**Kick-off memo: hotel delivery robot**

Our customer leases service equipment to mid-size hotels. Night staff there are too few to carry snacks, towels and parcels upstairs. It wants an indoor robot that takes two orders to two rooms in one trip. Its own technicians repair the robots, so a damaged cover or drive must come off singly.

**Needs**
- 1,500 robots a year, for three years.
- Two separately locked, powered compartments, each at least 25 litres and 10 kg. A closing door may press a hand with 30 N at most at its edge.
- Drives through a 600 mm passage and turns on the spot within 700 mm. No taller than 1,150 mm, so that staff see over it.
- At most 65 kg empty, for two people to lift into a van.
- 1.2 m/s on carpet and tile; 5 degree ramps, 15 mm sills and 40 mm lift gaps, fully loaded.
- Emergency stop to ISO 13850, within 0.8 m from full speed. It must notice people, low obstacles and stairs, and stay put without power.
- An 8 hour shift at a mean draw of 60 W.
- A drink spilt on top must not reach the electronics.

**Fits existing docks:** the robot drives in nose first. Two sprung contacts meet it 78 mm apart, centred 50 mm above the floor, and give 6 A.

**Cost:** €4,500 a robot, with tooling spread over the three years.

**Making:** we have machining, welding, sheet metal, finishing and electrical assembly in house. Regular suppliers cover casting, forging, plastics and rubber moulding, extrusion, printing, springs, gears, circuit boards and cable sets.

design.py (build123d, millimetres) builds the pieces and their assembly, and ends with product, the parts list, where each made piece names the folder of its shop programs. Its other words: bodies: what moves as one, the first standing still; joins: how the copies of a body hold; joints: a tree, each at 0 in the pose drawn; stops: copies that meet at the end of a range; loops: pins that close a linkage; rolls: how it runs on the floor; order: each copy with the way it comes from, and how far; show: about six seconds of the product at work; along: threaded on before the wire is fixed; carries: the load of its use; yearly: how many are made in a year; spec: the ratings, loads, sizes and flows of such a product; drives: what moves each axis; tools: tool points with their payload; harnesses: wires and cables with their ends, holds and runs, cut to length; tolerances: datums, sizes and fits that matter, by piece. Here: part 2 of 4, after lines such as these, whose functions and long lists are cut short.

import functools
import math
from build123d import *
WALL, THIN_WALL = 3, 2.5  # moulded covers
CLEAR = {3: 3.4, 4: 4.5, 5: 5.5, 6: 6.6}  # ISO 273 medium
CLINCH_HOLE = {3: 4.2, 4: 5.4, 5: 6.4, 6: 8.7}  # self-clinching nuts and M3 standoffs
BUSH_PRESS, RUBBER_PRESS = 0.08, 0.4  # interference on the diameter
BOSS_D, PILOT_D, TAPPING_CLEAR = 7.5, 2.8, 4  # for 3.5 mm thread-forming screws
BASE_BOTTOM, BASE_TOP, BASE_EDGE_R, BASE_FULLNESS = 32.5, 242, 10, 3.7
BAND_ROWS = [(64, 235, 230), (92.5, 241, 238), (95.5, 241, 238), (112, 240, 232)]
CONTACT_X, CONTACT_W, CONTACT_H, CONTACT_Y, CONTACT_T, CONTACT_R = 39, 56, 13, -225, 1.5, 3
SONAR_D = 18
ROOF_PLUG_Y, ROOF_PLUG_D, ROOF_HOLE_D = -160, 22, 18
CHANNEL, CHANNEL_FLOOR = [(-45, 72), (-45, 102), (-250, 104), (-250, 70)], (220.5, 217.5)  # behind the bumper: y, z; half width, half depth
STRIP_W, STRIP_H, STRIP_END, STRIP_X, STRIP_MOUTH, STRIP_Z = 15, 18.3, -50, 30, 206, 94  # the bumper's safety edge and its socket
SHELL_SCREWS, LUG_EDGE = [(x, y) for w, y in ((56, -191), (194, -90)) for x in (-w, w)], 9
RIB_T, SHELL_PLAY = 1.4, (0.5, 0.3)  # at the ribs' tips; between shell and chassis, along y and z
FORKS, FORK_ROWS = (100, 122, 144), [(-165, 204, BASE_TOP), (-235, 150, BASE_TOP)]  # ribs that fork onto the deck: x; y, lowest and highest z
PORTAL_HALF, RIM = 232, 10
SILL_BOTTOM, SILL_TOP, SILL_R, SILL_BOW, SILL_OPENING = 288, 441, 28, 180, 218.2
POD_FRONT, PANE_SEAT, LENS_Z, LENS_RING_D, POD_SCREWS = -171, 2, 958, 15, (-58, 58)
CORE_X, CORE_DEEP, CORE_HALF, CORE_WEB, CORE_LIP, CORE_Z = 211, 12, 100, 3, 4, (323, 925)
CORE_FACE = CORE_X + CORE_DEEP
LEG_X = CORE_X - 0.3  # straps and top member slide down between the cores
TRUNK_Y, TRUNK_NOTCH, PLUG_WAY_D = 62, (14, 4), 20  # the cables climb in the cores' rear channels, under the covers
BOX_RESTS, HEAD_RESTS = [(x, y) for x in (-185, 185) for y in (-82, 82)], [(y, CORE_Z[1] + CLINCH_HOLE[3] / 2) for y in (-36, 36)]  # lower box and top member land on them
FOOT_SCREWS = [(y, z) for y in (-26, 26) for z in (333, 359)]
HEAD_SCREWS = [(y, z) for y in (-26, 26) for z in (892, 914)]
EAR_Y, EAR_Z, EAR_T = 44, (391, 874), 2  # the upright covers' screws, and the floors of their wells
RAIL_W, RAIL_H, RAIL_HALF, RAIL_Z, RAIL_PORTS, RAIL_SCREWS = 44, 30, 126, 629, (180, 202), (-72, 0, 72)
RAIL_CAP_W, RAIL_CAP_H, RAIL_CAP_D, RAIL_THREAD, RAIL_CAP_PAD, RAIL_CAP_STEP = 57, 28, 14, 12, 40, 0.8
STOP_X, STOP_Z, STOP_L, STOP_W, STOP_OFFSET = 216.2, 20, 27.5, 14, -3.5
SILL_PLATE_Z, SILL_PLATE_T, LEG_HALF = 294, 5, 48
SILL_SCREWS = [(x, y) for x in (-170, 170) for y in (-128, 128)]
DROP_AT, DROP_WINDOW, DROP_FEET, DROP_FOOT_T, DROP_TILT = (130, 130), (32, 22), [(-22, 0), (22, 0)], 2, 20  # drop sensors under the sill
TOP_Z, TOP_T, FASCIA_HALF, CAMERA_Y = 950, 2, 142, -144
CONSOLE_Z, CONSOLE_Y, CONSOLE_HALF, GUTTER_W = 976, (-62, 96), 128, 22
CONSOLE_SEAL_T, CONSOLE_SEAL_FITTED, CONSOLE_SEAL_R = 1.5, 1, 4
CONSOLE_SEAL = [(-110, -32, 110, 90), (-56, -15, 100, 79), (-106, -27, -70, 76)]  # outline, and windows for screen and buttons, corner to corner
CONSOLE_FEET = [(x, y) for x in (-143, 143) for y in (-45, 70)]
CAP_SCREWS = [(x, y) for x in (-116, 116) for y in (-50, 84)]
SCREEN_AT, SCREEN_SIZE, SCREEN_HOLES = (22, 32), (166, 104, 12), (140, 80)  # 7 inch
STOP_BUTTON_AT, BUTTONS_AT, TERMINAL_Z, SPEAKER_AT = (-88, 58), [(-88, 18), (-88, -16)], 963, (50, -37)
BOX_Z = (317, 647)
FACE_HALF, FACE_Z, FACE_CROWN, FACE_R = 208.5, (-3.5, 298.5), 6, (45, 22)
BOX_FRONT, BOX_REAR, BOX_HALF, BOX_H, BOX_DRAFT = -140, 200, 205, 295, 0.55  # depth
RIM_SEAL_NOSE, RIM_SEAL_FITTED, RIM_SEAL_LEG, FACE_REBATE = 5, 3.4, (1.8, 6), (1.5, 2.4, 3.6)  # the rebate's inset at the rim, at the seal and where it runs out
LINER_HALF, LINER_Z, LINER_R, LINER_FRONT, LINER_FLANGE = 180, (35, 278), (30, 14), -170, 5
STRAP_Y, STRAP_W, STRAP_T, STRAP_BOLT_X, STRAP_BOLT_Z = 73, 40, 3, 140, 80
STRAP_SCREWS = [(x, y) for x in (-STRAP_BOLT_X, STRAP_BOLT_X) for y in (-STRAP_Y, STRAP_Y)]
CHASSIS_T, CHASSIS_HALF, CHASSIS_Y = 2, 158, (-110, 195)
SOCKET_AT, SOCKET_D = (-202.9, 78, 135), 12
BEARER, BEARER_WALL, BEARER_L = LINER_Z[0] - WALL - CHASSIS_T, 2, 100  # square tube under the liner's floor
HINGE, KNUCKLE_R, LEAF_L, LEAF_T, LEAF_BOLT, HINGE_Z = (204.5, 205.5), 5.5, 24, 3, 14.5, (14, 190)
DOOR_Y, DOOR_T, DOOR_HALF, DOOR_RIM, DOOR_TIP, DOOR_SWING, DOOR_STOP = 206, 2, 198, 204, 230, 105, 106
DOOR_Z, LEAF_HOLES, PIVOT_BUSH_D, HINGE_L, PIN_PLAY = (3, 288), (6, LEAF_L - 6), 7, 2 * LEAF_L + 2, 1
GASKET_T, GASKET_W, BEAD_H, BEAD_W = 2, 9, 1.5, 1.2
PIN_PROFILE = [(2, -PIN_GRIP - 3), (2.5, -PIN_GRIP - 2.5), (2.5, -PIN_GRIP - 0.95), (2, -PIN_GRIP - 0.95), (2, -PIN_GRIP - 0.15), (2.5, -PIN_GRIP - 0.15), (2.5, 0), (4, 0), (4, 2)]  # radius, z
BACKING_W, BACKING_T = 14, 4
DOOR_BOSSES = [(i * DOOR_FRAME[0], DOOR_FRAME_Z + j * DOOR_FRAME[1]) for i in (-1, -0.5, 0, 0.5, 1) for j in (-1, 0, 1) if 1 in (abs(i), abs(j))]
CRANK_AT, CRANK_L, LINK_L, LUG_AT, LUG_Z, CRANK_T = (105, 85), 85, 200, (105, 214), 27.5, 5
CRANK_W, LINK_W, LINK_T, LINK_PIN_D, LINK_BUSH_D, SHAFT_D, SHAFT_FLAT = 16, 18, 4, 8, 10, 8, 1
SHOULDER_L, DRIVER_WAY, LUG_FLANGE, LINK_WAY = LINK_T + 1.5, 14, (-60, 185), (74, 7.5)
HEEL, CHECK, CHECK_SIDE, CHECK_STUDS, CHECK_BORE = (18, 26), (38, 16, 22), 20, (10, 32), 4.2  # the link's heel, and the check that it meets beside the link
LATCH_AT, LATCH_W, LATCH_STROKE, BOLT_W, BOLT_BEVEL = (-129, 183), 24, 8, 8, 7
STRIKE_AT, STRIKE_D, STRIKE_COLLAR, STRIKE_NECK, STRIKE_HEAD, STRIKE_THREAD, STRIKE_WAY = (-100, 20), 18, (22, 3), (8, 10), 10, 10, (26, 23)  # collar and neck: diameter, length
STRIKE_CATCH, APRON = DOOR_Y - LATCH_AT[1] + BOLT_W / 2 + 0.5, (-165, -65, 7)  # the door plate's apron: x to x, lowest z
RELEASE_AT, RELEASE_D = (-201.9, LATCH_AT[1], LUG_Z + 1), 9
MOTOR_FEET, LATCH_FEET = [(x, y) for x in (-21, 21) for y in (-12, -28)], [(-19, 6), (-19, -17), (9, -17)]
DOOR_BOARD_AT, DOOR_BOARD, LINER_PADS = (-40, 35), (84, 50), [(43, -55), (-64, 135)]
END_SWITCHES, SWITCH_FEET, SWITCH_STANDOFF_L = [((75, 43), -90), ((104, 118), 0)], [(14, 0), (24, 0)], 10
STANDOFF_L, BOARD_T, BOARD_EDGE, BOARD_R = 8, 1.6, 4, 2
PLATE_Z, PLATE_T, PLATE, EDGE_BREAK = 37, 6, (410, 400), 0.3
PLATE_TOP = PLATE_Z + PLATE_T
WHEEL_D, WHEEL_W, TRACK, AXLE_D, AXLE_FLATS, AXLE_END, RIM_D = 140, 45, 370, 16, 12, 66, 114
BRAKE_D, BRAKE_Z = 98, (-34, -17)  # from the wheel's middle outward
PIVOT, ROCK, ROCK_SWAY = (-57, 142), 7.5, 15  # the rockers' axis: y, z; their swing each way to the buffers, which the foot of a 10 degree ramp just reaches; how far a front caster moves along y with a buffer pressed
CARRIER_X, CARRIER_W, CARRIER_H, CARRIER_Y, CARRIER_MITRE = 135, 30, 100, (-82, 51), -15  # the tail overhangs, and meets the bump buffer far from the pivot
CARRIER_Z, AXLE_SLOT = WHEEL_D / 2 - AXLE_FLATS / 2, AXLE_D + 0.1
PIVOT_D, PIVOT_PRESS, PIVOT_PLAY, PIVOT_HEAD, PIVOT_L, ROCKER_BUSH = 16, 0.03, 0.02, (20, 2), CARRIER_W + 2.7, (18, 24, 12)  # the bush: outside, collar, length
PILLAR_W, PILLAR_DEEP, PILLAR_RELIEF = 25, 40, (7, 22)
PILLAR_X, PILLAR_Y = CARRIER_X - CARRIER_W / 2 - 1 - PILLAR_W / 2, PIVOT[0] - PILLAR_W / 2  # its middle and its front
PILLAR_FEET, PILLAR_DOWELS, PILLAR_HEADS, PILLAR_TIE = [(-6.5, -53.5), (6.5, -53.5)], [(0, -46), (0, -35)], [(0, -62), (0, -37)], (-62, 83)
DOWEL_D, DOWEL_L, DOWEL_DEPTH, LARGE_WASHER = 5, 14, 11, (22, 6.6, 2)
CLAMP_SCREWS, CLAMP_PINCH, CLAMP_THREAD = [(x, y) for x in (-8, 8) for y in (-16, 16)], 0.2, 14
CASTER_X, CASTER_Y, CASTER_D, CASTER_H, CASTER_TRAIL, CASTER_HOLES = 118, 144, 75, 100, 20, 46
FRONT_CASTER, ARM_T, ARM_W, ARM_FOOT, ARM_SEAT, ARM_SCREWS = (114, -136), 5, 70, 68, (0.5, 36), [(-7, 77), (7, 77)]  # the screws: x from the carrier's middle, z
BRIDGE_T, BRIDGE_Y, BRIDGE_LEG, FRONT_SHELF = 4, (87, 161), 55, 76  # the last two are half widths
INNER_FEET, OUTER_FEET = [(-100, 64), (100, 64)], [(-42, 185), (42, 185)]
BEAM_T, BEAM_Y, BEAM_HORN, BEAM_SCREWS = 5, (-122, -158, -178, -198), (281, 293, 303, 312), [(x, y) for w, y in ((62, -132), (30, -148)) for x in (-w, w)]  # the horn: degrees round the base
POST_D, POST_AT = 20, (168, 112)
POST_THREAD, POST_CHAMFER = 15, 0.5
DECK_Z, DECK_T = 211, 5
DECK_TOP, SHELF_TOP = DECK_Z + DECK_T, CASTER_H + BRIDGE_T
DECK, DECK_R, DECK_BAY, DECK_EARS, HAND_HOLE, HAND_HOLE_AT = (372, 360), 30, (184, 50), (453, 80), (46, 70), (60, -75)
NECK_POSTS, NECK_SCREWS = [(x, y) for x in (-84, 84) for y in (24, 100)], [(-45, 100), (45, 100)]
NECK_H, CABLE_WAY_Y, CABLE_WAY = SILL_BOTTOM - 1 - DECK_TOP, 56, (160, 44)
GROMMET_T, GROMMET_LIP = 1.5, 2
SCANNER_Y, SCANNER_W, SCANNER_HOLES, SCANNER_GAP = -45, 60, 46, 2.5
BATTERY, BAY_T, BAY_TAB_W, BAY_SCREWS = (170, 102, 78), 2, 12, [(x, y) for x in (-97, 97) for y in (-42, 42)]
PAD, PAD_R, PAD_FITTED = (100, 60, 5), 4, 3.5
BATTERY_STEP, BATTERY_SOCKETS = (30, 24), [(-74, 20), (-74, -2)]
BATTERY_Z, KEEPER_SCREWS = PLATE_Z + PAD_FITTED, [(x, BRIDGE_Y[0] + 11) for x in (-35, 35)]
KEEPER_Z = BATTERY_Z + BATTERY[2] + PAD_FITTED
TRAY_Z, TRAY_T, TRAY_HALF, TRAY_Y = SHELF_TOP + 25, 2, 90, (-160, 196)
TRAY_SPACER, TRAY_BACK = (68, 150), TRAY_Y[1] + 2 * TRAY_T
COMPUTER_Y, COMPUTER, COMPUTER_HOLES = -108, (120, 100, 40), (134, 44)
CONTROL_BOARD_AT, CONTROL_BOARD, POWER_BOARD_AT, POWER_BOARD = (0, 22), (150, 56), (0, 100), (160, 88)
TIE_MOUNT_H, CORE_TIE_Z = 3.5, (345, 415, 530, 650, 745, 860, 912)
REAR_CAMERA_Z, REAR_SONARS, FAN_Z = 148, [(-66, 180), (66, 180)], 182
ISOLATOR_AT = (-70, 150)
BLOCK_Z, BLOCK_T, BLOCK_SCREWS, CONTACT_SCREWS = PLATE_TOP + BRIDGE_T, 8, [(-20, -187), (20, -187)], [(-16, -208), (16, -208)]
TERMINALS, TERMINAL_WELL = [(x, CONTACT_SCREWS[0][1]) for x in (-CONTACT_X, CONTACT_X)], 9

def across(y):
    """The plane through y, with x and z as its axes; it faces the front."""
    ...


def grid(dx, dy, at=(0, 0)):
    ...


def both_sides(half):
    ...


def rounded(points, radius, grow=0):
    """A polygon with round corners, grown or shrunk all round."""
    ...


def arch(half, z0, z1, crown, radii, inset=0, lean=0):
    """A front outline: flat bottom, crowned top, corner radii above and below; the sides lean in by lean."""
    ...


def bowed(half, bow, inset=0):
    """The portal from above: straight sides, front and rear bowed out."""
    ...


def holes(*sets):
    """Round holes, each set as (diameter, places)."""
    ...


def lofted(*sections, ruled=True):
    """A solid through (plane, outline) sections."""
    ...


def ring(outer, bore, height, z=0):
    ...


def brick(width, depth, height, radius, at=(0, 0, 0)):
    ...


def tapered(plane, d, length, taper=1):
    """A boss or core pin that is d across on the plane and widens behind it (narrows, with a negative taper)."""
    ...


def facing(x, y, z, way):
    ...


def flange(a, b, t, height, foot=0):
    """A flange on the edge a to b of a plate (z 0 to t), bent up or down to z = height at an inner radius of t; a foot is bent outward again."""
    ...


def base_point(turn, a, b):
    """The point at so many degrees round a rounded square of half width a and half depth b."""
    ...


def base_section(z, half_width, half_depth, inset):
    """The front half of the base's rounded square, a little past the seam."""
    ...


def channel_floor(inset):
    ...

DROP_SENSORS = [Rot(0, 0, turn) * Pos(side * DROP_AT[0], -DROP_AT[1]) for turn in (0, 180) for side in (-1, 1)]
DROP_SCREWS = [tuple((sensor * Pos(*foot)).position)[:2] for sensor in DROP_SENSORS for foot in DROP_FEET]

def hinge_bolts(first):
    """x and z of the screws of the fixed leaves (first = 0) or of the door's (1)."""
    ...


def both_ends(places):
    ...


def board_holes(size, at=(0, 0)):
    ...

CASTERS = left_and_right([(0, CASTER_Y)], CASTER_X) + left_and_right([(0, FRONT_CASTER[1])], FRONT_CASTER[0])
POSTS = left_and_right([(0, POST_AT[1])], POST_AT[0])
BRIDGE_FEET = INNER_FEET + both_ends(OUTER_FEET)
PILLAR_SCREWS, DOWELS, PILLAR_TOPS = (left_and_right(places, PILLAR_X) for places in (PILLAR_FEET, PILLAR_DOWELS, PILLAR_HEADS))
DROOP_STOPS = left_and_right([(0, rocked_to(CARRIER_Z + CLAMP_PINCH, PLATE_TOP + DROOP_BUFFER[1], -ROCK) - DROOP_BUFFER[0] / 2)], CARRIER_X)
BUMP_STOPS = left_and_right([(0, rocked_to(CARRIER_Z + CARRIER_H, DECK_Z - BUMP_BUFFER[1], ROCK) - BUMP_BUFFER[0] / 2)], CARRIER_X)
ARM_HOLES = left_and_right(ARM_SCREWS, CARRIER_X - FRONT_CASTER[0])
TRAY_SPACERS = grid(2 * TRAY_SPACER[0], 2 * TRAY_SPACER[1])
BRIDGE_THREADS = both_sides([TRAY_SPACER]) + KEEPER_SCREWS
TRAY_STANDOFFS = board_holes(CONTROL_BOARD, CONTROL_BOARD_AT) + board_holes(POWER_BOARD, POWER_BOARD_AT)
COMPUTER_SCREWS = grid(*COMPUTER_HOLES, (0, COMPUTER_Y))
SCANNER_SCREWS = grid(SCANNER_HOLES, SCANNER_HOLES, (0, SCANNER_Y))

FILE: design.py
FAN_SCREWS = grid(32, 32)  # 40 mm fan
CAMERA_SCREWS = (-22.5, 22.5)


def make_bottom_plate():
    opening, tongue, wing = CASTER_D / 2 + CASTER_TRAIL + 2.5, SHELL_SCREWS[1][0] + 18, LUG_EDGE - SHELL_SCREWS[-1][1]
    hatch = [size + 2 * BAY_T + 3 for size in BATTERY[:2]]
    with BuildPart() as plate:
        with BuildSketch() as outline:
            Rectangle(2 * tongue, PLATE[1])
            Rectangle(2 * CASTER_X, 2 * CASTER_Y)
            Rectangle(PLATE[0], 2 * wing)
            with Locations(*CASTERS[:2]):
                Circle(opening, mode=Mode.SUBTRACT)
            with Locations(*CASTERS[2:]):
                SlotCenterToCenter(2 * ROCK_SWAY, 2 * opening, 90, mode=Mode.SUBTRACT)
            with GridLocations(PLATE[0], 0, 2, 1):
                RectangleRounded(PLATE[0] - 2 * CARRIER_X + CARRIER_W + 6, 49, 5, mode=Mode.SUBTRACT)
            with Locations((0, -4.5)), GridLocations(PLATE[0], 0, 2, 1):  # a wheel swings forward as it drops
                RectangleRounded(PLATE[0] - TRACK + WHEEL_W + 5, WHEEL_D + 13, 9, mode=Mode.SUBTRACT)
                RectangleRounded(PLATE[0] - TRACK - 2 * BRAKE_Z[0] + 4, BRAKE_D + 15, 3, mode=Mode.SUBTRACT)
            fillet([v for v in outline.vertices() if round(abs(v.Y), 3) == wing or round(abs(v.X), 3) in (tongue, PLATE[0] / 2)], 2.5)
            RectangleRounded(*hatch, 2, mode=Mode.SUBTRACT)  # the battery comes out downward
            add(holes((CLEAR[6], PILLAR_SCREWS), (DOWEL_D, DOWELS), (5, BRIDGE_FEET), (4, both_ends(SHELL_SCREWS) + BAY_SCREWS + BLOCK_SCREWS + DROOP_STOPS)), mode=Mode.SUBTRACT)
        extrude(amount=PLATE_T)
    return plate.part


def bridge_leg():
    return flange((BRIDGE_LEG, BRIDGE_Y[1]), (-BRIDGE_LEG, BRIDGE_Y[1]), BRIDGE_T, PLATE_TOP - CASTER_H, 26)


def make_caster_bridge():
    """The inner leg runs on past both casters, and stiffens the shelf over them."""
    (y0, y1), drop, half, ear = BRIDGE_Y, PLATE_TOP - CASTER_H, POST_AT[0] + 14, CASTER_HOLES / 2 + 11
    with BuildPart() as bridge:
        with BuildSketch():
            add(rounded(both_sides([(half, y0), (half, y1), (CASTER_X + ear, y1), (CASTER_X + ear, CASTER_Y + ear), (CASTER_X - ear, CASTER_Y + ear), (CASTER_X - ear, y1)]), 6))
        extrude(amount=BRIDGE_T)
        add(flange((-CASTER_X - ear, y0), (CASTER_X + ear, y0), BRIDGE_T, drop, 24))
        add(bridge_leg())
        nuts = [p for caster in CASTERS[:2] for p in grid(CASTER_HOLES, CASTER_HOLES, caster)]
        extrude(holes((CLINCH_HOLE[6], nuts), (CLEAR[6], POSTS), (CLEAR[5], BRIDGE_FEET + both_ends(BEAM_SCREWS)), (4, BRIDGE_THREADS)), CASTER_H, both=True, mode=Mode.SUBTRACT)
    return bridge.part


def make_front_bridge():
    """It lies as the caster bridge does, and is fitted turned round; two ears tie it to the pillars."""
    (y, z), x, ear = PILLAR_TIE, PILLAR_X - PILLAR_W / 2 - 2 * BRIDGE_T, 9
    with BuildPart() as bridge:
        with BuildSketch() as shelf:
            Polygon(*both_sides([(x, -y - ear), (x, ear - y), (FRONT_SHELF, ear - y), (FRONT_SHELF, BRIDGE_Y[1])]), align=None)
            fillet(shelf.vertices().filter_by_position(Axis.X, -FRONT_SHELF, FRONT_SHELF), 4)
        extrude(amount=BRIDGE_T)
        add(bridge_leg())
        add([flange((side * x, -y - side * ear), (side * x, side * ear - y), BRIDGE_T, z - ear - CASTER_H) for side in (-1, 1)])
        extrude(Plane.YZ * holes((CLEAR[6], [(-y, z - CASTER_H)])), PILLAR_X, both=True, mode=Mode.SUBTRACT)
        extrude(holes((CLEAR[5], OUTER_FEET + both_ends(BEAM_SCREWS)), (CLEAR[4], both_ends(BLOCK_SCREWS)), (4, BRIDGE_THREADS)), CASTER_H, both=True, mode=Mode.SUBTRACT)
    return bridge.part


def make_bumper_beam():
    """Its two horns stand close behind the shell's channel, and take a collision into the bridge; the leads pass between them."""
    (back, fork, heel, toe), stem = BEAM_Y, BRIDGE_LEG + 2
    size = [half - WALL - SHELL_PLAY[0] for half in CHANNEL_FLOOR]
    inner, outer = base_point(BEAM_HORN[0], *size), base_point(BEAM_HORN[-1], *size)
    with BuildPart() as beam:
        with BuildSketch():
            with BuildLine():
                for a, b in zip(BEAM_HORN, BEAM_HORN[1:]):
                    ThreePointArc(*(base_point(turn, *size) for turn in (a, (a + b) / 2, b)))
                FilletPolyline(outer, (outer.X, heel), (FRONT_SHELF, heel), (FRONT_SHELF, back), (0, back), radius=5)
                FilletPolyline(inner, (inner.X, toe), (stem, toe), (stem, fork), (0, fork), radius=5)
                mirror(about=Plane.YZ)
            make_face()
            add(holes((5, BEAM_SCREWS), (CLEAR[5], TRAY_SPACERS)), mode=Mode.SUBTRACT)
        extrude(amount=BEAM_T)
    return beam.part


def make_deck():
    """The shells' forks grip its corners, and its ears back their side walls; the bays at both ends clear the aerials and the tray's wall."""
    with BuildPart() as deck:
        with BuildSketch() as outline:
            RectangleRounded(*DECK, DECK_R)
            with GridLocations(0, DECK[1], 1, 2):
                Rectangle(DECK_BAY[0], 2 * DECK_BAY[1], mode=Mode.SUBTRACT)
            Rectangle(*DECK_EARS)
            fillet([v for v in outline.vertices() if abs(v.X) < FORKS[0] or abs(v.Y) < DECK_EARS[1]], 5)
            with Locations((0, CABLE_WAY_Y)):
                SlotOverall(*CABLE_WAY, mode=Mode.SUBTRACT)
            with Locations(*both_sides([HAND_HOLE_AT])):
                RectangleRounded(*HAND_HOLE, 14, mode=Mode.SUBTRACT)
            add(holes((CLEAR[6], POSTS + PILLAR_TOPS + NECK_POSTS + BUMP_STOPS), (4, NECK_SCREWS), (CLEAR[3], SCANNER_SCREWS), (24, [(0, SCANNER_Y)])), mode=Mode.SUBTRACT)
        extrude(amount=DECK_T)
    return deck.part


def post(d, length):
    """Tapped M6 at both ends."""
    with BuildPart() as part:
        with BuildSketch():
            Circle(d / 2)
        extrude(amount=length)
        chamfer(part.edges().filter_by(GeomType.CIRCLE), POST_CHAMFER)
        with Locations(Plane.XY.offset(length), -Plane.XY):
            CounterBoreHole(2.5, 3, POST_THREAD, POST_THREAD + 4)
    return part.part


def make_deck_post():
    return post(POST_D, DECK_Z - SHELF_TOP)


def make_neck_post():
    return post(POST_D, SILL_PLATE_Z - DECK_TOP)


def make_pivot_pillar():
    """It stands from bottom plate to deck; two dowels keep its rocker's wheel running straight."""
    with BuildPart() as pillar:
        with BuildSketch(Plane.YZ):
            with Locations((PILLAR_Y, PLATE_TOP)):
                Rectangle(PILLAR_DEEP, DECK_Z - PLATE_TOP, align=Align.MIN)
                Rectangle(*PILLAR_RELIEF, align=Align.MIN, mode=Mode.SUBTRACT)  # for the caster's sweep
            add(holes((PIVOT_D, [PIVOT]), (6, [PILLAR_TIE])), mode=Mode.SUBTRACT)
        extrude(amount=PILLAR_W / 2, both=True)
        chamfer(pillar.edges().filter_by(GeomType.CIRCLE).group_by(SortBy.RADIUS)[-1], POST_CHAMFER)
        with Locations(*(facing(x, y, PLATE_TOP, (0, 0, -1)) for x, y in PILLAR_FEET), *(facing(x, y, DECK_Z, (0, 0, 1)) for x, y in PILLAR_HEADS)):
            CounterBoreHole(2.5, 3, POST_THREAD, POST_THREAD + 2.3)
        with Locations(*(facing(x, y, PLATE_TOP, (0, 0, -1)) for x, y in PILLAR_DOWELS)):
            Hole(DOWEL_D / 2, DOWEL_DEPTH)
    return pillar.part


def make_pivot_pin():
    """It is pressed into the pillar up to its head, which ends on z = 0; the journal leaves the rocker 0.7 of end play."""
    with BuildPart() as pin:
        add([ring(PIVOT_HEAD[0], 0, PIVOT_HEAD[1], -PIVOT_HEAD[1]), ring(PIVOT_D + PIVOT_PRESS, 0, PILLAR_W), ring(PIVOT_D - PIVOT_PLAY, 0, PIVOT_L, PILLAR_W)])
        chamfer(pin.edges().sort_by(Axis.Z)[-1], POST_CHAMFER)
        with Locations((0, 0, PILLAR_W + PIVOT_L)):
            CounterBoreHole(2.5, 3, POST_THREAD, POST_THREAD + 4)
    return pin.part


def make_wheel_carrier():
    """With the caster arm it is a rocker, which shares its side's load between wheel and front caster. The axle's lower flat stands out a little for the clamp to pinch."""
    (front, tail), top, sole = CARRIER_Y, CARRIER_Z + CARRIER_H, CARRIER_Z + CLAMP_PINCH
    sawn, seat = front - ARM_SEAT[0], CARRIER_Z + ARM_SEAT[1]
    with BuildPart() as carrier:
        with BuildSketch(Plane.YZ):
            Polygon((front, CARRIER_Z), (tail, CARRIER_Z), (tail - CARRIER_H * math.tan(math.radians(CARRIER_MITRE)), top), (sawn, top), (sawn, seat), (front, seat), align=None)
            add(holes((ROCKER_BUSH[0], [PIVOT])), mode=Mode.SUBTRACT)
            with Locations((0, CARRIER_Z)):
                Rectangle(AXLE_SLOT, 2 * AXLE_FLATS, mode=Mode.SUBTRACT)
        extrude(amount=CARRIER_W / 2, both=True)
        split(bisect_by=Plane.XY.offset(sole))
        chamfer(carrier.edges().filter_by(GeomType.CIRCLE), POST_CHAMFER)
        with Locations(*(facing(x, y, sole, (0, 0, -1)) for x, y in CLAMP_SCREWS)):
            CounterBoreHole(2.1, 2.5, CLAMP_THREAD, CLAMP_THREAD + 3)
        with Locations(*(facing(x, front, z, (0, -1, 0)) for x, z in ARM_SCREWS)):
            CounterBoreHole(2.5, 3, POST_THREAD, POST_THREAD + 2.3)
    return carrier.part


def make_caster_arm():
    """x counts from the caster's axis; the flange has holes for the left carrier and for the right."""
    bend, nose = CARRIER_Y[0] - 2 * ARM_T, FRONT_CASTER[1] - CASTER_HOLES / 2 - 9
    with BuildPart() as arm:
        with BuildSketch() as shelf:
            with Locations((0, (bend + nose) / 2)):
                Rectangle(ARM_W, bend - nose)
            fillet(shelf.vertices().group_by(Axis.Y)[0], 8)
            add(holes((6, grid(CASTER_HOLES, CASTER_HOLES, (0, FRONT_CASTER[1])))), mode=Mode.SUBTRACT)
        extrude(amount=ARM_T)
        add(flange((ARM_W / 2, bend), (-ARM_W / 2, bend), ARM_T, ARM_FOOT - CASTER_H))
        extrude(across(CARRIER_Y[0]) * Pos(0, -CASTER_H) * holes((CLEAR[6], ARM_HOLES)), ARM_T, mode=Mode.SUBTRACT)
    return arm.part


def make_axle_clamp():
    with BuildPart() as clamp:
        with BuildSketch():
            RectangleRounded(CARRIER_W, 47, 3)
            add(holes((CLEAR[5], CLAMP_SCREWS)), mode=Mode.SUBTRACT)
        extrude(amount=PLATE_T)
    return clamp.part


def make_battery_bay():
    x, y, (tab_x, tab_y) = BATTERY[0] / 2 + 0.5 - BAY_T, BATTERY[1] / 2 + 0.5 - BAY_T, BAY_SCREWS[-1]
    with BuildPart() as bay:
        with BuildSketch():
            Rectangle(2 * x, 2 * y)
            with GridLocations(0, 2 * tab_y, 1, 2):
                SlotCenterToCenter(2 * tab_x, BAY_TAB_W)
            add(holes((CLEAR[4], BAY_SCREWS)), mode=Mode.SUBTRACT)
        extrude(amount=BAY_T)
        with PolarLocations(0, 2):
            add(flange((2 - x, -y), (x - 2, -y), BAY_T, 30))
            add(flange((x, 12 - tab_y), (x, tab_y - 12), BAY_T, 30))
    return bay.part


def make_battery_keeper():
    """A low hat from bridge to bridge; the bay's screws draw the battery up against it."""
    x, y, drop = PAD[0] / 2, BRIDGE_Y[0] - 2 * BAY_T, SHELF_TOP - KEEPER_Z
    with BuildPart() as keeper:
        with BuildSketch():
            Rectangle(2 * x, 2 * y)
        extrude(amount=BAY_T)
        with PolarLocations(0, 2):
            add(flange((-x, -y), (x, -y), BAY_T, drop, 19))
        extrude(holes((CLEAR[4], both_ends(KEEPER_SCREWS))), drop, mode=Mode.SUBTRACT)
    return keeper.part


def make_battery_pad():
    with BuildPart() as pad:
        with BuildSketch():
            RectangleRounded(*PAD[:2], PAD_R)
        extrude(amount=PAD[2])
    return pad.part


def make_electronics_tray():
    with BuildPart() as tray:
        with BuildSketch() as floor:
            with Locations((0, sum(TRAY_Y) / 2)):
                Rectangle(2 * TRAY_HALF, TRAY_Y[1] - TRAY_Y[0])
            fillet(floor.vertices().group_by(Axis.Y)[0], 5)
            add(holes((CLEAR[4], TRAY_SPACERS), (CLINCH_HOLE[3], TRAY_STANDOFFS), (CLINCH_HOLE[4], COMPUTER_SCREWS)), mode=Mode.SUBTRACT)
        extrude(amount=TRAY_T)
        add(flange((TRAY_HALF, TRAY_Y[1]), (-TRAY_HALF, TRAY_Y[1]), TRAY_T, 80))
        with BuildSketch(across(TRAY_BACK).shift_origin((0, TRAY_BACK, -TRAY_Z))):
            screws = [(x, FAN_Z + z) for x, z in FAN_SCREWS] + [(x, REAR_CAMERA_Z) for x in CAMERA_SCREWS]
            add(holes((SONAR_D, REAR_SONARS), (22.3, [ISOLATOR_AT]), (36, [(0, FAN_Z)]), (CLEAR[3], screws)))
            with Locations((0, REAR_CAMERA_Z)):
                SlotOverall(22, 11)
        extrude(amount=TRAY_T, mode=Mode.SUBTRACT)
    return tray.part


def make_contact_block():
    x, y = CONTACT_X + CONTACT_W / 2, CONTACT_SCREWS[0][1]
    with BuildPart() as block:
        with BuildSketch():
            add(rounded(both_sides([(x, y - 8), (x, y + 9), (30, y + 9), (30, y + 30)]), 3))
            add(holes((CLEAR[4], BLOCK_SCREWS), (TERMINAL_WELL, TERMINALS), (4, [(side * CONTACT_X + dx, y) for side in (-1, 1) for dx, _ in CONTACT_SCREWS])), mode=Mode.SUBTRACT)
        extrude(amount=BLOCK_T)
    return block.part


def make_charging_contact():
    front = CONTACT_Y + 2 * CONTACT_T
    with BuildPart() as contact:
        with BuildSketch():
            with Locations((0, front)):
                Rectangle(CONTACT_W, 22, align=(Align.CENTER, Align.MIN))
            add(holes((CLEAR[4], CONTACT_SCREWS), (CLINCH_HOLE[4], [(0, TERMINALS[0][1])])), mode=Mode.SUBTRACT)  # the lead is clamped metal to metal
        extrude(amount=CONTACT_T)
        add(flange((-CONTACT_W / 2, front), (CONTACT_W / 2, front), CONTACT_T, CONTACT_T - CONTACT_H))
        fillet(contact.edges().filter_by(Axis.Y).group_by(Axis.Z)[0], CONTACT_R)
    return contact.part


def board(size):
    with BuildPart() as laminate:
        with BuildSketch():
            RectangleRounded(*size, BOARD_R)
            add(holes((3.2, board_holes(size))), mode=Mode.SUBTRACT)
        extrude(amount=BOARD_T)
    return laminate.part


def make_power_board():
    return board(POWER_BOARD)


def make_control_board():
    return board(CONTROL_BOARD)


def make_door_board():
    return board(DOOR_BOARD)


# ---------------------------------------------------------------- frame of the portal

def make_sill_plate():
    half = CORE_X - 2 * SILL_PLATE_T
    with BuildPart() as plate:
        with BuildSketch():
            add(bowed(PORTAL_HALF + 4, SILL_BOW + 3, 8.5))
            Rectangle(2 * half, 2 * SILL_BOW, mode=Mode.INTERSECT)
            with Locations((0, CABLE_WAY_Y)):
                SlotOverall(*CABLE_WAY, mode=Mode.SUBTRACT)
            with Locations(*DROP_SENSORS):
                RectangleRounded(*DROP_WINDOW, 2, mode=Mode.SUBTRACT)
            add(holes((CLEAR[6], NECK_POSTS), (4, SILL_SCREWS + BOX_RESTS), (3, DROP_SCREWS)), mode=Mode.SUBTRACT)
        extrude(amount=SILL_PLATE_T)
        with PolarLocations(0, 2):
            add(flange((half, -LEG_HALF), (half, LEG_HALF), SILL_PLATE_T, 76))
        extrude(Pos(0, 0, -SILL_PLATE_Z) * (Plane.YZ * holes((5, FOOT_SCREWS))), CORE_X, both=True, mode=Mode.SUBTRACT)
    return plate.part


def core_section():
    """A lipped channel with two lipped ribs, open toward the cover."""
    web, lip = CORE_X + CORE_WEB, CORE_FACE - CORE_LIP
    half = [(CORE_X, CORE_HALF), (CORE_FACE, CORE_HALF), (CORE_FACE, 88), (lip, 88), (lip, CORE_HALF - CORE_LIP), (web, CORE_HALF - CORE_LIP),
            (web, EAR_Y + 10), (CORE_FACE, EAR_Y + 10), (CORE_FACE, EAR_Y - 6), (lip, EAR_Y - 6), (lip, EAR_Y + 7), (web, EAR_Y + 7)]
    return rounded([*half, *((x, -y) for x, y in reversed(half))], 0.8)


RAIL_BOLTS = [(y, RAIL_Z) for y in RAIL_SCREWS]
STRAP_BOLTS = [(y, z + STRAP_BOLT_Z) for z in BOX_Z for y in (-STRAP_Y, STRAP_Y)]
EAR_BOLTS = [(y, z) for z in EAR_Z for y in (-EAR_Y, EAR_Y)]
PLUG_WAYS = [(-SOCKET_AT[1], z + SOCKET_AT[2]) for z in BOX_Z]

def make_upright_core():
    with BuildPart() as core:
        extrude(Plane.XY.offset(CORE_Z[0]) * core_section(), CORE_Z[1] - CORE_Z[0])
        extrude(Plane.YZ.offset(CORE_X) * holes((CLEAR[5], FOOT_SCREWS + HEAD_SCREWS + RAIL_BOLTS + STRAP_BOLTS), (PLUG_WAY_D, PLUG_WAYS)), CORE_WEB, mode=Mode.SUBTRACT)
        extrude(Plane.YZ.offset(CORE_FACE) * holes((4, EAR_BOLTS)), -CORE_DEEP, mode=Mode.SUBTRACT)
        with Locations(*(facing(STOP_X, side * CORE_HALF, z + STOP_Z, (0, side, 0)) for side in (-1, 1) for z in BOX_Z)):
            Hole(2, 14)
    return core.part


def rail_section():
    """A box section with two screw ports, its thick wall toward the core."""
    x0, inside = CORE_X - RAIL_W, RAIL_H - 6
    with BuildSketch() as section:
        with Locations((x0 + RAIL_W / 2, 0)):
            RectangleRounded(RAIL_W, RAIL_H, 2)
        walls = [x0 + 1.5, *RAIL_PORTS]
        for a, b in zip(walls, walls[1:]):
            with Locations(((a + b) / 2, 0)):
                RectangleRounded(b - a - 3, inside, 1, mode=Mode.SUBTRACT)
        with Locations((CORE_X - 5.25, 8), (CORE_X - 5.25, -8)):
            RectangleRounded(4.5, 8, 1, mode=Mode.SUBTRACT)
        with Locations(*((x, 0) for x in RAIL_PORTS)):
            Circle(4)
            Circle(1.65, mode=Mode.SUBTRACT)
    return section.sketch


def make_rail():
    with BuildPart() as rail:
        extrude(across(0) * rail_section(), RAIL_HALF, both=True)
        with Locations(*(facing(x, side * RAIL_HALF, 0, (0, side, 0)) for x in RAIL_PORTS for side in (-1, 1))):
            Hole(2, RAIL_THREAD)
        with Locations(*(facing(CORE_X, y, 0, (1, 0, 0)) for y in RAIL_SCREWS)):
            Hole(2.5, RAIL_THREAD + 2)
    return rail.part


def make_box_stop():
    """It stands half a millimetre behind the rim of the box's face, and takes a knock on it."""
    with BuildPart() as stop:
        with BuildSketch():
            with Locations((STOP_OFFSET, 0)):
                Rectangle(STOP_W, STOP_W)
            Circle(CLEAR[4] / 2, mode=Mode.SUBTRACT)
        extrude(amount=STOP_L)
    return stop.part


def make_top_member():
    half, front = LEG_X - 2 * TOP_T, CAMERA_Y + 2 * TOP_T
    with BuildPart() as member:
        with BuildSketch():
            add(rounded(both_sides([(FASCIA_HALF + 6, front), (half, -CORE_HALF), (half, LEG_HALF + 10), (160, 90), (160, 118)]), 5))
            add(holes((CLINCH_HOLE[4], CONSOLE_FEET)), mode=Mode.SUBTRACT)
        extrude(amount=TOP_T)
        with PolarLocations(0, 2):
            add(flange((half, -LEG_HALF), (half, LEG_HALF), TOP_T, -70))
        add([flange((x0, front), (x1, front), TOP_T, 18) for x0, x1 in ((-FASCIA_HALF, -12), (12, FASCIA_HALF))])
        extrude(Pos(0, 0, -TOP_Z) * (Plane.YZ * holes((CLINCH_HOLE[5], HEAD_SCREWS), (CLINCH_HOLE[3], HEAD_RESTS))), CORE_X, both=True, mode=Mode.SUBTRACT)
        z = LENS_Z - TOP_Z
        extrude(across(CAMERA_Y) * holes((CLEAR[3], [(x, z) for x in CAMERA_SCREWS]), (TAPPING_CLEAR, [(x, z) for x in POD_SCREWS])), -TOP_T, mode=Mode.SUBTRACT)
    return member.part


def make_console():
    y0, y1 = CONSOLE_Y
    with BuildPart() as console:
        with BuildSketch():
            with Locations((0, (y0 + y1) / 2)):
                Rectangle(2 * CONSOLE_HALF, y1 - y0)
            with Locations(SCREEN_AT):
                RectangleRounded(116, 64, 6, mode=Mode.SUBTRACT)
            add(holes((22.3, [STOP_BUTTON_AT]), (16.2, BUTTONS_AT)), mode=Mode.SUBTRACT)  # IEC 60947-5-1 panel holes
            add(holes((CLEAR[3], grid(*SCREEN_HOLES, SCREEN_AT)), (CLINCH_HOLE[4], CAP_SCREWS)), mode=Mode.SUBTRACT)
        extrude(amount=TOP_T)
        drop = TOP_Z + TOP_T - CONSOLE_Z
        add(flange((CONSOLE_HALF, y0), (CONSOLE_HALF, y1), TOP_T, drop, 20))
        add(flange((-CONSOLE_HALF, y1), (-CONSOLE_HALF, y0), TOP_T, drop, 20))
        extrude(holes((CLEAR[4], CONSOLE_FEET)), drop, mode=Mode.SUBTRACT)
    return console.part


def make_console_gasket():
    """It lies under the rims of both screen and cap, and closes the gaps round screen and buttons."""
    with BuildPart() as gasket:
        with BuildSketch():
            for k, (x0, y0, x1, y1) in enumerate(CONSOLE_SEAL):
                with Locations((x0, y0)):
                    RectangleRounded(x1 - x0, y1 - y0, CONSOLE_SEAL_R, align=Align.MIN, mode=Mode.SUBTRACT if k else Mode.ADD)
        extrude(amount=CONSOLE_SEAL_T)
    return gasket.part


# ---------------------------------------------------------------- inside the boxes

def swung(at, angle):
    """Where a point of the door is when that stands open."""
    return Vector(*HINGE) + (Vector(*at) - Vector(*HINGE)).rotate(Axis.Z, -angle)


def crank_pin(angle):
    """Where crank and link meet when the door stands so far open."""
    lug = swung(LUG_AT, angle) - Vector(*CRANK_AT)
    turn = math.atan2(lug.Y, lug.X) + math.acos((CRANK_L**2 + lug.length**2 - LINK_L**2) / (2 * CRANK_L * lug.length))
    return CRANK_AT[0] + CRANK_L * math.cos(turn), CRANK_AT[1] + CRANK_L * math.sin(turn)


def aimed(a, b, z):
    return Pos(*a, z) * Rot(0, 0, math.degrees(math.atan2(b[1] - a[1], b[0] - a[0])))


CRANK_PIN = crank_pin(0)
DOOR_CHECK = aimed(crank_pin(DOOR_STOP), tuple(swung(LUG_AT, DOOR_STOP)), WALL + CHASSIS_T) * Pos(HEEL[0] / 2, -CHECK_SIDE)
CHECK_BOLTS = [tuple((DOOR_CHECK * Pos(x, 0)).position)[:2] for x in CHECK_STUDS]
SWITCH_PLACES = [Pos(*at) * Rot(0, 0, turn) for at, turn in END_SWITCHES]
SWITCH_STANDOFFS = [tuple((place * Pos(*foot)).position)[:2] for place in SWITCH_PLACES for foot in SWITCH_FEET]
DRIVE_FEET = [(at[0] + x, at[1] + y) for at, feet in ((CRANK_AT, MOTOR_FEET), (LATCH_AT, LATCH_FEET)) for x, y in feet]
BOX_STANDOFFS = DRIVE_FEET + board_holes(DOOR_BOARD, DOOR_BOARD_AT)
FEET_Z, SWITCH_Z = WALL + STANDOFF_L, WALL + SWITCH_STANDOFF_L


def make_box_strap():
    half = LEG_X - 2 * STRAP_T
    with BuildPart() as strap:
        with BuildSketch():
            Rectangle(2 * half, STRAP_W)
            add(holes((CLEAR[5], both_ends([(STRAP_BOLT_X, 0)]))), mode=Mode.SUBTRACT)
        extrude(amount=STRAP_T)
        with PolarLocations(0, 2):
            add(flange((half, -STRAP_W / 2), (half, STRAP_W / 2), STRAP_T, STRAP_BOLT_Z + 15))
        extrude(Plane.YZ * holes((CLINCH_HOLE[5], [(0, STRAP_BOLT_Z + STRAP_T)])), CORE_X, both=True, mode=Mode.SUBTRACT)
    return strap.part


def make_box_chassis():
    y0, y1 = CHASSIS_Y
    with BuildPart() as chassis:
        with BuildSketch():
            with Locations((0, (y0 + y1) / 2)):
                RectangleRounded(2 * CHASSIS_HALF, y1 - y0, 4)
            with Locations((-94, -50), (94, -50)):
                RectangleRounded(66, 80, 12, mode=Mode.SUBTRACT)
            add(holes((CLINCH_HOLE[5], STRAP_SCREWS), (CLINCH_HOLE[3], BOX_STANDOFFS + SWITCH_STANDOFFS), (4, CHECK_BOLTS)), mode=Mode.SUBTRACT)
        extrude(amount=CHASSIS_T)
        for a, b in (((CHASSIS_HALF, -100), (CHASSIS_HALF, 160)), ((-CHASSIS_HALF, 100), (-CHASSIS_HALF, -100))):  # the liner's floor lies on them
            add(flange(a, b, CHASSIS_T, LINER_Z[0] - WALL))
    return chassis.part


def make_liner_block():
    with BuildPart() as block:
        with BuildSketch(Plane.XZ):
            Rectangle(BEARER, BEARER)
            Rectangle(BEARER - 2 * BEARER_WALL, BEARER - 2 * BEARER_WALL, mode=Mode.SUBTRACT)
        extrude(amount=BEARER_L / 2, both=True)
    return block.part


def make_door_plate():
    """x and y are the box's x and z; the link's flange is folded into the door, and an apron reaches down to the strike."""
    edge, back, (left, right, hem) = LUG_Z + 2 * DOOR_T, DOOR_Y + DOOR_T, APRON
    with BuildPart() as plate:
        with BuildSketch() as outline:
            add(arch(DOOR_HALF - 3.2, edge, DOOR_Z[1] - 3.2, FACE_CROWN, (37, 3)))
            with Locations(((left + right) / 2, edge)):
                RectangleRounded(right - left, 2 * (edge - hem), 8)
            fillet([outline.vertices().sort_by_distance((x, edge))[0] for x in (left, right)], 3)
            add(holes((TAPPING_CLEAR, DOOR_BOSSES), (CLEAR[3], hinge_bolts(1)), (CLEAR[6], [STRIKE_AT])), mode=Mode.SUBTRACT)
        extrude(amount=DOOR_T)
        add(flange((LUG_FLANGE[0], edge), (LUG_FLANGE[1], edge), DOOR_T, back - LUG_AT[1] - 7))
        extrude(across(LUG_Z) * holes((CLINCH_HOLE[4], [(LUG_AT[0], back - LUG_AT[1])])), -DOOR_T, mode=Mode.SUBTRACT)
    return plate.part


def make_strike():
    """A round-nosed knob on the door; its nose pushes the bolt back, which then drops into its neck."""
    (collar, flat), (neck, gap), r = STRIKE_COLLAR, STRIKE_NECK, STRIKE_D / 2
    nose, brow = (0, STRIKE_CATCH + STRIKE_HEAD), (r, STRIKE_CATCH + STRIKE_HEAD - r)
    with BuildPart() as strike:
        with BuildSketch(Plane.XZ):
            with BuildLine():
                Polyline(nose, (0, 0), (collar / 2, 0), (collar / 2, flat), (r, flat), (r, STRIKE_CATCH - gap), (neck / 2, STRIKE_CATCH - gap), (neck / 2, STRIKE_CATCH), (r, STRIKE_CATCH), brow)
                RadiusArc(brow, nose, -r)
            make_face()
        revolve(axis=Axis.Z)
        with Locations(-Plane.XY):
            CounterBoreHole(2.5, 3, STRIKE_THREAD, STRIKE_THREAD + 2)
    return strike.part


def make_door_gasket():
    """Only the liner's narrow bead sinks into it, by half a millimetre, so that the door shuts within its drive's rated torque."""
    with BuildPart() as gasket:
        with BuildSketch():
            add(arch(LINER_HALF, *LINER_Z, 0, LINER_R, (WALL - GASKET_W) / 2))
            add(arch(LINER_HALF, *LINER_Z, 0, LINER_R, (WALL + GASKET_W) / 2), mode=Mode.SUBTRACT)
        extrude(amount=GASKET_T)
    return gasket.part


def make_hinge_backing():
    """x and y are the box's x and z; the fixed leaves clamp the shell's rear wall against it."""
    (x, low), *_, (_, high) = hinge_bolts(0)
    with BuildPart() as backing:
        with BuildSketch():
            with Locations((x, (low + high) / 2)):
                RectangleRounded(BACKING_W, high - low + 2 * LEAF_HOLES[0], 3)
            add(holes((3, hinge_bolts(0))), mode=Mode.SUBTRACT)
        extrude(amount=BACKING_T)
    return backing.part


def leaf_section():
    with BuildSketch() as section:
        Circle(KNUCKLE_R)
        with Locations((0, -KNUCKLE_R)):
            Rectangle(LEAF_BOLT + 4.5, LEAF_T, align=(Align.MAX, Align.MIN))
        fillet(section.vertices().filter_by_position(Axis.X, -30, -1), 0.5)
    return section.sketch


def make_hinge_leaf():
    with BuildPart() as leaf:
        extrude(leaf_section(), LEAF_L)
        Hole(PIVOT_BUSH_D / 2)
        extrude(across(0) * holes((CLEAR[3], [(-LEAF_BOLT, z) for z in LEAF_HOLES])), KNUCKLE_R, mode=Mode.SUBTRACT)
    return leaf.part


def make_hinge_pin():
    """The head stands on z = 0; the groove takes a DIN 6799 clip, size 4."""
    with BuildPart() as pin:
        with BuildSketch(Plane.XZ):
            Polygon((0, PIN_PROFILE[0][1]), *PIN_PROFILE, (0, PIN_PROFILE[-1][1]), align=None)
        revolve(axis=Axis.Z)
    return pin.part


def shaft_section(play=0):
    """The gearmotor's shaft with its flat."""
    with BuildSketch() as section:
        Circle(SHAFT_D / 2 - play)
        with Locations((-SHAFT_D / 2, 0)):
            Rectangle(2 * (SHAFT_FLAT + play), SHAFT_D, mode=Mode.SUBTRACT)
    return section.sketch


def make_crank():
    with BuildPart() as crank:
        with BuildSketch():
            SlotCenterPoint((CRANK_L / 2, 0), (0, 0), CRANK_W)
            add([shaft_section(), holes((4, [(CRANK_L, 0)]))], mode=Mode.SUBTRACT)
        extrude(amount=CRANK_T)
        extrude(Plane.YZ * holes((3, [(0, CRANK_T / 2)])), -CRANK_W, mode=Mode.SUBTRACT)  # the set screw fixes the crank's height
    return crank.part


def make_link():
    """Its heel meets the door check just past the drive's swing, so that a knock on the open door doesn't reach crank or gearmotor."""
    with BuildPart() as link:
        with BuildSketch():
            SlotCenterPoint((LINK_L / 2, 0), (0, 0), LINK_W)
            with Locations((0, LINK_W / 2)):
                RectangleRounded(HEEL[0], HEEL[1] + LINK_W / 2, 3, align=(Align.CENTER, Align.MAX))
            add(holes((LINK_BUSH_D, [(0, 0), (LINK_L, 0)])), mode=Mode.SUBTRACT)
        extrude(amount=LINK_T)
        fillet(link.edges().filter_by(Axis.Z).sort_by_distance((HEEL[0] / 2, -LINK_W / 2, 0))[0], 1.5)
    return link.part


def make_door_check():
    length, width, height = CHECK
    with BuildPart() as check:
        with BuildSketch():
            Rectangle(length, width, align=(Align.MIN, Align.CENTER))
            add(holes((CHECK_BORE, [(x, 0) for x in CHECK_STUDS])), mode=Mode.SUBTRACT)
        extrude(amount=height)
    return check.part



def make_hub_stator():
    """Hollow axle, brake, bearings and wound core; z runs outward from the wheel's middle."""
    with BuildPart() as stator:
        add(ring(AXLE_D, 7.5, AXLE_END + 19, -AXLE_END))
        with Locations(*((0, side * (AXLE_FLATS / 2 + 3), -AXLE_END) for side in (-1, 1))):
            Box(AXLE_D, 6, 2 * CARRIER_W + 3, mode=Mode.SUBTRACT)
        add([ring(BRAKE_D, AXLE_D, BRAKE_Z[1] - BRAKE_Z[0], BRAKE_Z[0]), *(ring(35, AXLE_D, 8, z) for z in (-15, 11))])
        with BuildSketch(Plane.XY.offset(2)):
            Circle(50)
            Circle(AXLE_D / 2, mode=Mode.SUBTRACT)
            with PolarLocations(46, 27):
                Rectangle(20, 3, mode=Mode.SUBTRACT)
        extrude(amount=8, both=True)
    return stator.part


def make_hub_rotor():
    half, dish, floor = WHEEL_W / 2, BRAKE_D / 2 + 1, BRAKE_Z[1] + 0.3
    with BuildPart() as rotor:
        with BuildSketch(Plane.XZ):
            Polygon((dish, -half), (RIM_D / 2, -half), (RIM_D / 2, half), (0, half), (0, 19.5), (17.55, 19.5), (17.55, 11), (22, 11), (22, 18), (50.5, 18),
                    (50.5, -12), (22, -12), (22, -7), (17.55, -7), (17.55, -15.1), (9, -15.1), (9, floor), (dish, floor), align=None)
        revolve(axis=Axis.Z)
    return rotor.part


def make_tyre():
    with BuildPart() as tyre:
        add(ring(WHEEL_D, RIM_D, WHEEL_W, -WHEEL_W / 2))
        fillet(tyre.edges().filter_by(GeomType.CIRCLE).group_by(SortBy.RADIUS)[-1], 7)
        add([ring(WHEEL_D + 2, WHEEL_D - 4, 2, z) for z in (-8, 6)], mode=Mode.SUBTRACT)
    return tyre.part


def make_caster_plate():
    with BuildPart() as plate:
        add(brick(60, 60, 3, 6, (0, 0, CASTER_H - 3)))
        extrude(holes((CLEAR[6], grid(CASTER_HOLES, CASTER_HOLES))), CASTER_H, mode=Mode.SUBTRACT)
        add(ring(42, 0, 6, CASTER_H - 9))
    return plate.part


def make_caster_fork():
    top, axle = CASTER_H - 9.1, (CASTER_TRAIL, CASTER_D / 2)
    with BuildPart() as fork:
        add(ring(46, 0, 8, top - 8))
        cheek = rounded([(-16, top - 2), (16, top - 2), (axle[0] + 12, axle[1] - 9), (axle[0] - 6, axle[1] - 9)], 4)
        for x in (-15.5, 13):
            extrude(Plane.YZ.offset(x) * cheek, 2.5)
        extrude(Plane.YZ * holes((8, [axle])), 17, both=True)
    return fork.part


def make_caster_wheel():
    with BuildPart() as wheel:
        add(ring(CASTER_D, 8.1, 25, -12.5))
        fillet(wheel.edges().filter_by(GeomType.CIRCLE).group_by(SortBy.RADIUS)[-1], 7)
        add([ring(52, 22, 5, z) for z in (-12.5, 7.5)], mode=Mode.SUBTRACT)
    return wheel.part


def make_computer():
    width, depth, height = COMPUTER
    with BuildPart() as case:
        add([brick(width, depth, height, 4), brick(COMPUTER_HOLES[0] + 10, COMPUTER_HOLES[1] + 14, 2, 3)])
        extrude(holes((CLEAR[4], grid(*COMPUTER_HOLES))), 2, mode=Mode.SUBTRACT)
        with Locations((0, 0, height)), GridLocations(8, 0, 13, 1):
            Box(5, depth, 14, mode=Mode.SUBTRACT)
        with Locations((0, 8 - depth / 2, height - 8)), GridLocations(40, 0, 3, 1):  # stub aerials: Wi-Fi, 4G, lift radio
            add(ring(8, 0, 60))
    return case.part


def make_scanner():
    """Its beam runs 52 above its foot, and so passes 10 under the drop sensors."""
    with BuildPart() as scanner:
        add(brick(SCANNER_W, SCANNER_W, BASE_TOP - DECK_TOP - 1, 3))
        add(tapered(Plane.XY.offset(68), 50, 44, 4))
        fillet(scanner.edges().sort_by(Axis.Z)[-1], 3)
        extrude(holes((3, grid(SCANNER_HOLES, SCANNER_HOLES))), 7, mode=Mode.SUBTRACT)
    return scanner.part


def make_depth_camera():
    with BuildPart() as camera:
        add([brick(90, 13, 20, 4), ring(10, 0, 26)])
        add([ring(6, 0, 1, 25.4), *(Pos(x, 0) * ring(7, 0, 1, 19.5) for x in (-32, 32))], mode=Mode.SUBTRACT)
        extrude(holes((3, [(x, 0) for x in CAMERA_SCREWS])), 6, mode=Mode.SUBTRACT)
    return camera.part


def make_shoulder_sonar():
    with BuildPart() as sonar:
        add([ring(SONAR_D + RUBBER_PRESS, 0, 16, -16), ring(30, 0, 2)])
        chamfer(sonar.edges().sort_by(Axis.Z)[-1], 1.2)
        add(ring(22, 20, 1, 1.4), mode=Mode.SUBTRACT)
    return sonar.part


def make_rear_sonar():
    with BuildPart() as sonar:
        add([ring(SONAR_D + RUBBER_PRESS, 0, 32, -8), ring(24, 0, 3)])
    return sonar.part


def make_drop_sensor():
    """Its head hangs through the sill and looks out over the base at low obstacles and at the floor from 0.44 m ahead of the casters."""
    width, depth = (size - 4 for size in DROP_WINDOW)
    front, chin = -depth / 2, 10 * math.tan(math.radians(DROP_TILT))
    with BuildPart() as sensor:
        with BuildSketch(Plane.YZ):
            Polygon((front, 9), (front, -11), (front + chin, -21), (-front, -21), (-front, 9), align=None)
        extrude(amount=width / 2, both=True)
        add(brick(54, DROP_WINDOW[1] + 2, DROP_FOOT_T, 3))
        extrude(holes((CLEAR[3], DROP_FEET)), DROP_FOOT_T, mode=Mode.SUBTRACT)
    return sensor.part


def make_pressure_strip():
    """A hollow rubber safety edge, stuck in the shell's channel round both corners; its socket reaches through the wall."""
    ridge = [(z, STRIP_H) for z, _, _ in BAND_ROWS[1:3]]
    rows = [(STRIP_Z - STRIP_W / 2, 10), *ridge, (STRIP_Z + STRIP_W / 2, 10)]
    with BuildPart() as strip:
        add(lofted(*(base_section(z, *CHANNEL_FLOOR, -height) for z, height in rows)))
        split(bisect_by=across(STRIP_END))
        add(channel_floor(-0.05), mode=Mode.SUBTRACT)
        add(Solid.make_cylinder(4, 14, facing(STRIP_X, -STRIP_MOUTH, STRIP_Z, (0, -1, 0))))
    return strip.part


def make_battery():
    """Its sockets stand on a step at the left end."""
    with BuildPart() as battery:
        add(brick(*BATTERY, 4))
        with Locations((-BATTERY[0] / 2, 0, BATTERY[2])):
            Box(2 * BATTERY_STEP[0], BATTERY[1], 2 * BATTERY_STEP[1], mode=Mode.SUBTRACT)
    return battery.part


def make_isolator():
    """z counts from the inner face of the tray's rear wall."""
    with BuildPart() as switch:
        add([ring(32, 0, 22, -22), ring(22, 0, 27)])
        with Locations((0, 0, 27)):
            Box(2.5, 9, 16, mode=Mode.SUBTRACT)
    return switch.part


def make_rim_seal():
    """A sponge channel on the rim of the box's shell; it closes the seam, and takes up what the three mouldings differ by in width and length."""
    leg, reach = RIM_SEAL_LEG
    with BuildPart() as seal:
        for y, grow, mode in ((-RIM_SEAL_NOSE, leg, Mode.ADD), (0, -RUBBER_PRESS / 2, Mode.SUBTRACT)):
            with BuildSketch(across(BOX_FRONT + reach)):
                for inset, side in ((-grow, Mode.ADD), (WALL + grow, Mode.SUBTRACT)):
                    add(arch(BOX_HALF, 0, BOX_H, FACE_CROWN, (FACE_R[0] - WALL, FACE_R[1] - WALL), inset), mode=side)
            extrude(amount=reach - y, mode=mode)
    return seal.part


def make_fan():
    with BuildPart() as fan:
        add(brick(40, 40, 10, 3))
        add(ring(38, 18, 10), mode=Mode.SUBTRACT)
        with Locations((0, 0, 5)), PolarLocations(14, 7):
            Box(10.6, 8, 1, rotation=(40, 0, 0))
        extrude(holes((3, FAN_SCREWS)), 10, mode=Mode.SUBTRACT)
    return fan.part


def make_screen():
    """Its four bosses set the squeeze of the console's gasket."""
    with BuildPart() as screen:
        add(brick(*SCREEN_SIZE, 6, (0, 0, CONSOLE_SEAL_FITTED)))
        add(brick(154, 86, 1, 1, (0, 0, CONSOLE_SEAL_FITTED + SCREEN_SIZE[2] - 0.4)), mode=Mode.SUBTRACT)
        add(brick(30, 30, 15, 2, (36, 0, -13)))  # sockets
        extrude(holes((8, grid(*SCREEN_HOLES))), CONSOLE_SEAL_FITTED)
        extrude(holes((3, grid(*SCREEN_HOLES))), 6, mode=Mode.SUBTRACT)
    return screen.part


def make_stop_button():
    with BuildPart() as button:
        add([ring(22, 0, 40, -20), ring(28, 0, 10), ring(31, 0, 11, 15)])
        fillet(button.edges().sort_by(Axis.Z)[-1], 4)
    return button.part


def make_push_button():
    with BuildPart() as button:
        add([ring(16, 0, 20, -20), ring(18, 0, 3), ring(13, 0, 5)])
    return button.part


def make_gearmotor():
    """Worm gearbox, slip clutch, motor and encoder; the output shaft is on the z axis."""
    with BuildPart() as motor:
        add([brick(32, 46, 21, 6, (0, -8, WALL + 2.5)), brick(50, 26, BOARD_T, 3, (0, -20, FEET_Z))])
        add(Solid.make_cylinder(12, 44, facing(0, -30, WALL + 14.5, (0, -1, 0))))
        extrude(holes((CLEAR[3], MOTOR_FEET)), 20, mode=Mode.SUBTRACT)
        add(ring(SHAFT_D + 0.05, 0, 20, FEET_Z), mode=Mode.SUBTRACT)
    return motor.part


def make_gearmotor_shaft():
    with BuildPart() as shaft:
        add(ring(SHAFT_D - 0.02, 0, LUG_Z - 1 - FEET_Z - 0.1, FEET_Z + 0.1))
        extrude(Plane.XY.offset(LUG_Z - 1) * shaft_section(0.01), CRANK_T + 1)
    return shaft.part


def make_latch():
    with BuildPart() as latch:
        add([brick(28, LATCH_W, 22.5, 2, (0, 0, FEET_Z)), brick(37, 33, BOARD_T, 2, (-4.5, -4.5, FEET_Z))])
        extrude(holes((CLEAR[3], LATCH_FEET)), 20, mode=Mode.SUBTRACT)
        with Locations((3, 0, STRIKE_AT[1])):
            Box(23, BOLT_W + 0.2, 7.2, mode=Mode.SUBTRACT)
    return latch.part


def make_latch_bolt():
    with BuildPart() as bolt:
        with Locations((11.5, 0, STRIKE_AT[1])):
            Box(24, BOLT_W, 7)
        chamfer(bolt.edges().filter_by(Axis.Z).group_by(Axis.X)[-1].sort_by(Axis.Y)[-1], BOLT_BEVEL)
    return bolt.part


def make_end_switch():
    with BuildPart() as switch:
        add([brick(16, 14, 10.5, 2, (0, 0, SWITCH_Z)), brick(30, 10, BOARD_T, 2, (13, 0, SWITCH_Z))])
        extrude(holes((CLEAR[3], SWITCH_FEET)), 20, mode=Mode.SUBTRACT)
    return switch.part


def make_box_socket():
    with BuildPart() as socket:
        add([ring(SOCKET_D + RUBBER_PRESS, 0, 10, -10), ring(SOCKET_D + 4, 0, 1.5)])
    return socket.part


def make_grommet():
    """z counts from the underside of its plate."""
    with BuildPart() as grommet:
        for z, height, grow in ((-GROMMET_T, GROMMET_T, GROMMET_LIP), (0, DECK_T, 0), (DECK_T, GROMMET_T, GROMMET_LIP)):
            with BuildSketch(Plane.XY.offset(z)):
                SlotOverall(*(size + 2 * grow for size in CABLE_WAY))
                SlotOverall(*(size - 2 * GROMMET_T for size in CABLE_WAY), mode=Mode.SUBTRACT)
            extrude(amount=height)
    return grommet.part


def make_roof_plug():
    with BuildPart() as plug:
        add([ring(ROOF_HOLE_D + RUBBER_PRESS, ROOF_HOLE_D - 4, 2 * WALL, -2 * WALL), ring(ROOF_PLUG_D, 0, 0.8)])
        chamfer(plug.edges().sort_by(Axis.Z)[-1], 0.5)
    return plug.part


def buffer(d, height, stud, length):
    """Rubber on a stud, which points down from z = 0."""
    with BuildPart() as part:
        add([ring(d, 0, height), ring(stud, 0, length, -length)])
    return part.part


def make_tie_mount():
    with BuildPart() as mount:
        add([brick(12, 12, 1, 1), brick(6, 8, TIE_MOUNT_H, 1)])
        with Locations((0, 0, 1.7)):
            Box(6, 4, 1.4, mode=Mode.SUBTRACT)
    return mount.part


# ---------------------------------------------------------------- standard parts

def hexagon(flats, height, z=0):
    with BuildPart() as prism:
        with BuildSketch(Plane.XY.offset(z)):
            RegularPolygon(flats / 2, 6, major_radius=False)
        extrude(amount=height)
    return prism.part


@functools.cache
def screw(d, length):
    """ISO 7380."""
    head, height, key = {3: (5.7, 1.65, 2), 4: (7.6, 2.2, 2.5), 5: (9.5, 2.75, 3), 6: (10.5, 3.3, 4)}[d]
    with BuildPart() as part:
        with BuildSketch(Plane.XZ):
            with BuildLine():
                rim, crest = (head / 2, 0.15 * height), (0.2 * head + 0.3, height)
                Polyline(crest, (0, height), (0, -length), (d / 2, -length), (d / 2, 0), (head / 2, 0), rim)
                RadiusArc(rim, crest, -0.6 * head)
            make_face()
        revolve(axis=Axis.Z)
        add(hexagon(key, height, 0.35 * height), mode=Mode.SUBTRACT)
    return part.part


@functools.cache
def tapping_screw(length):
    """3.5 mm, pan head."""
    with BuildPart() as part:
        with BuildSketch(Plane.XZ):
            Polygon((0, -length), (0.35, -length), (1.75, 2.8 - length), (1.75, 0), (3.3, 0), (3.3, 1.7), (2.25, 2.9), (0, 2.9), align=None)
        revolve(axis=Axis.Z)
        add(hexagon(2.5, 2, 1.4), mode=Mode.SUBTRACT)
    return part.part


def make_shoulder_screw():
    """A stepped hinge screw with an M4 thread; its shoulder is as wide as a screw's head, and leaves the bush 0.5 of end play."""
    with BuildPart() as part:
        add([ring(4, 0, 5, -5), ring(LINK_PIN_D - 0.02, 0, SHOULDER_L), ring(13, 0, 4, SHOULDER_L)])
        add(hexagon(3, 3, SHOULDER_L + 1.5), mode=Mode.SUBTRACT)
    return part.part


def make_rivet_nut():
    """M6, before it is set; its flange stands on z = 0."""
    with BuildPart() as part:
        add([ring(13, 6, 1.5), ring(RELEASE_D - 0.1, 6, 11, -11)])
    return part.part


@functools.cache
def clinch_nut(d):
    body, height = {4: (7.9, 2), 5: (8.7, 2), 6: (11, 4)}[d]
    with BuildPart() as nut:
        add([ring(body, d, height), ring(CLINCH_HOLE[d], d, 0.9, -0.9)])
    return nut.part


@functools.cache
def nut(d, flats, height):
    with BuildPart() as part:
        add(hexagon(flats, height))
        Hole(d / 2)
    return part.part
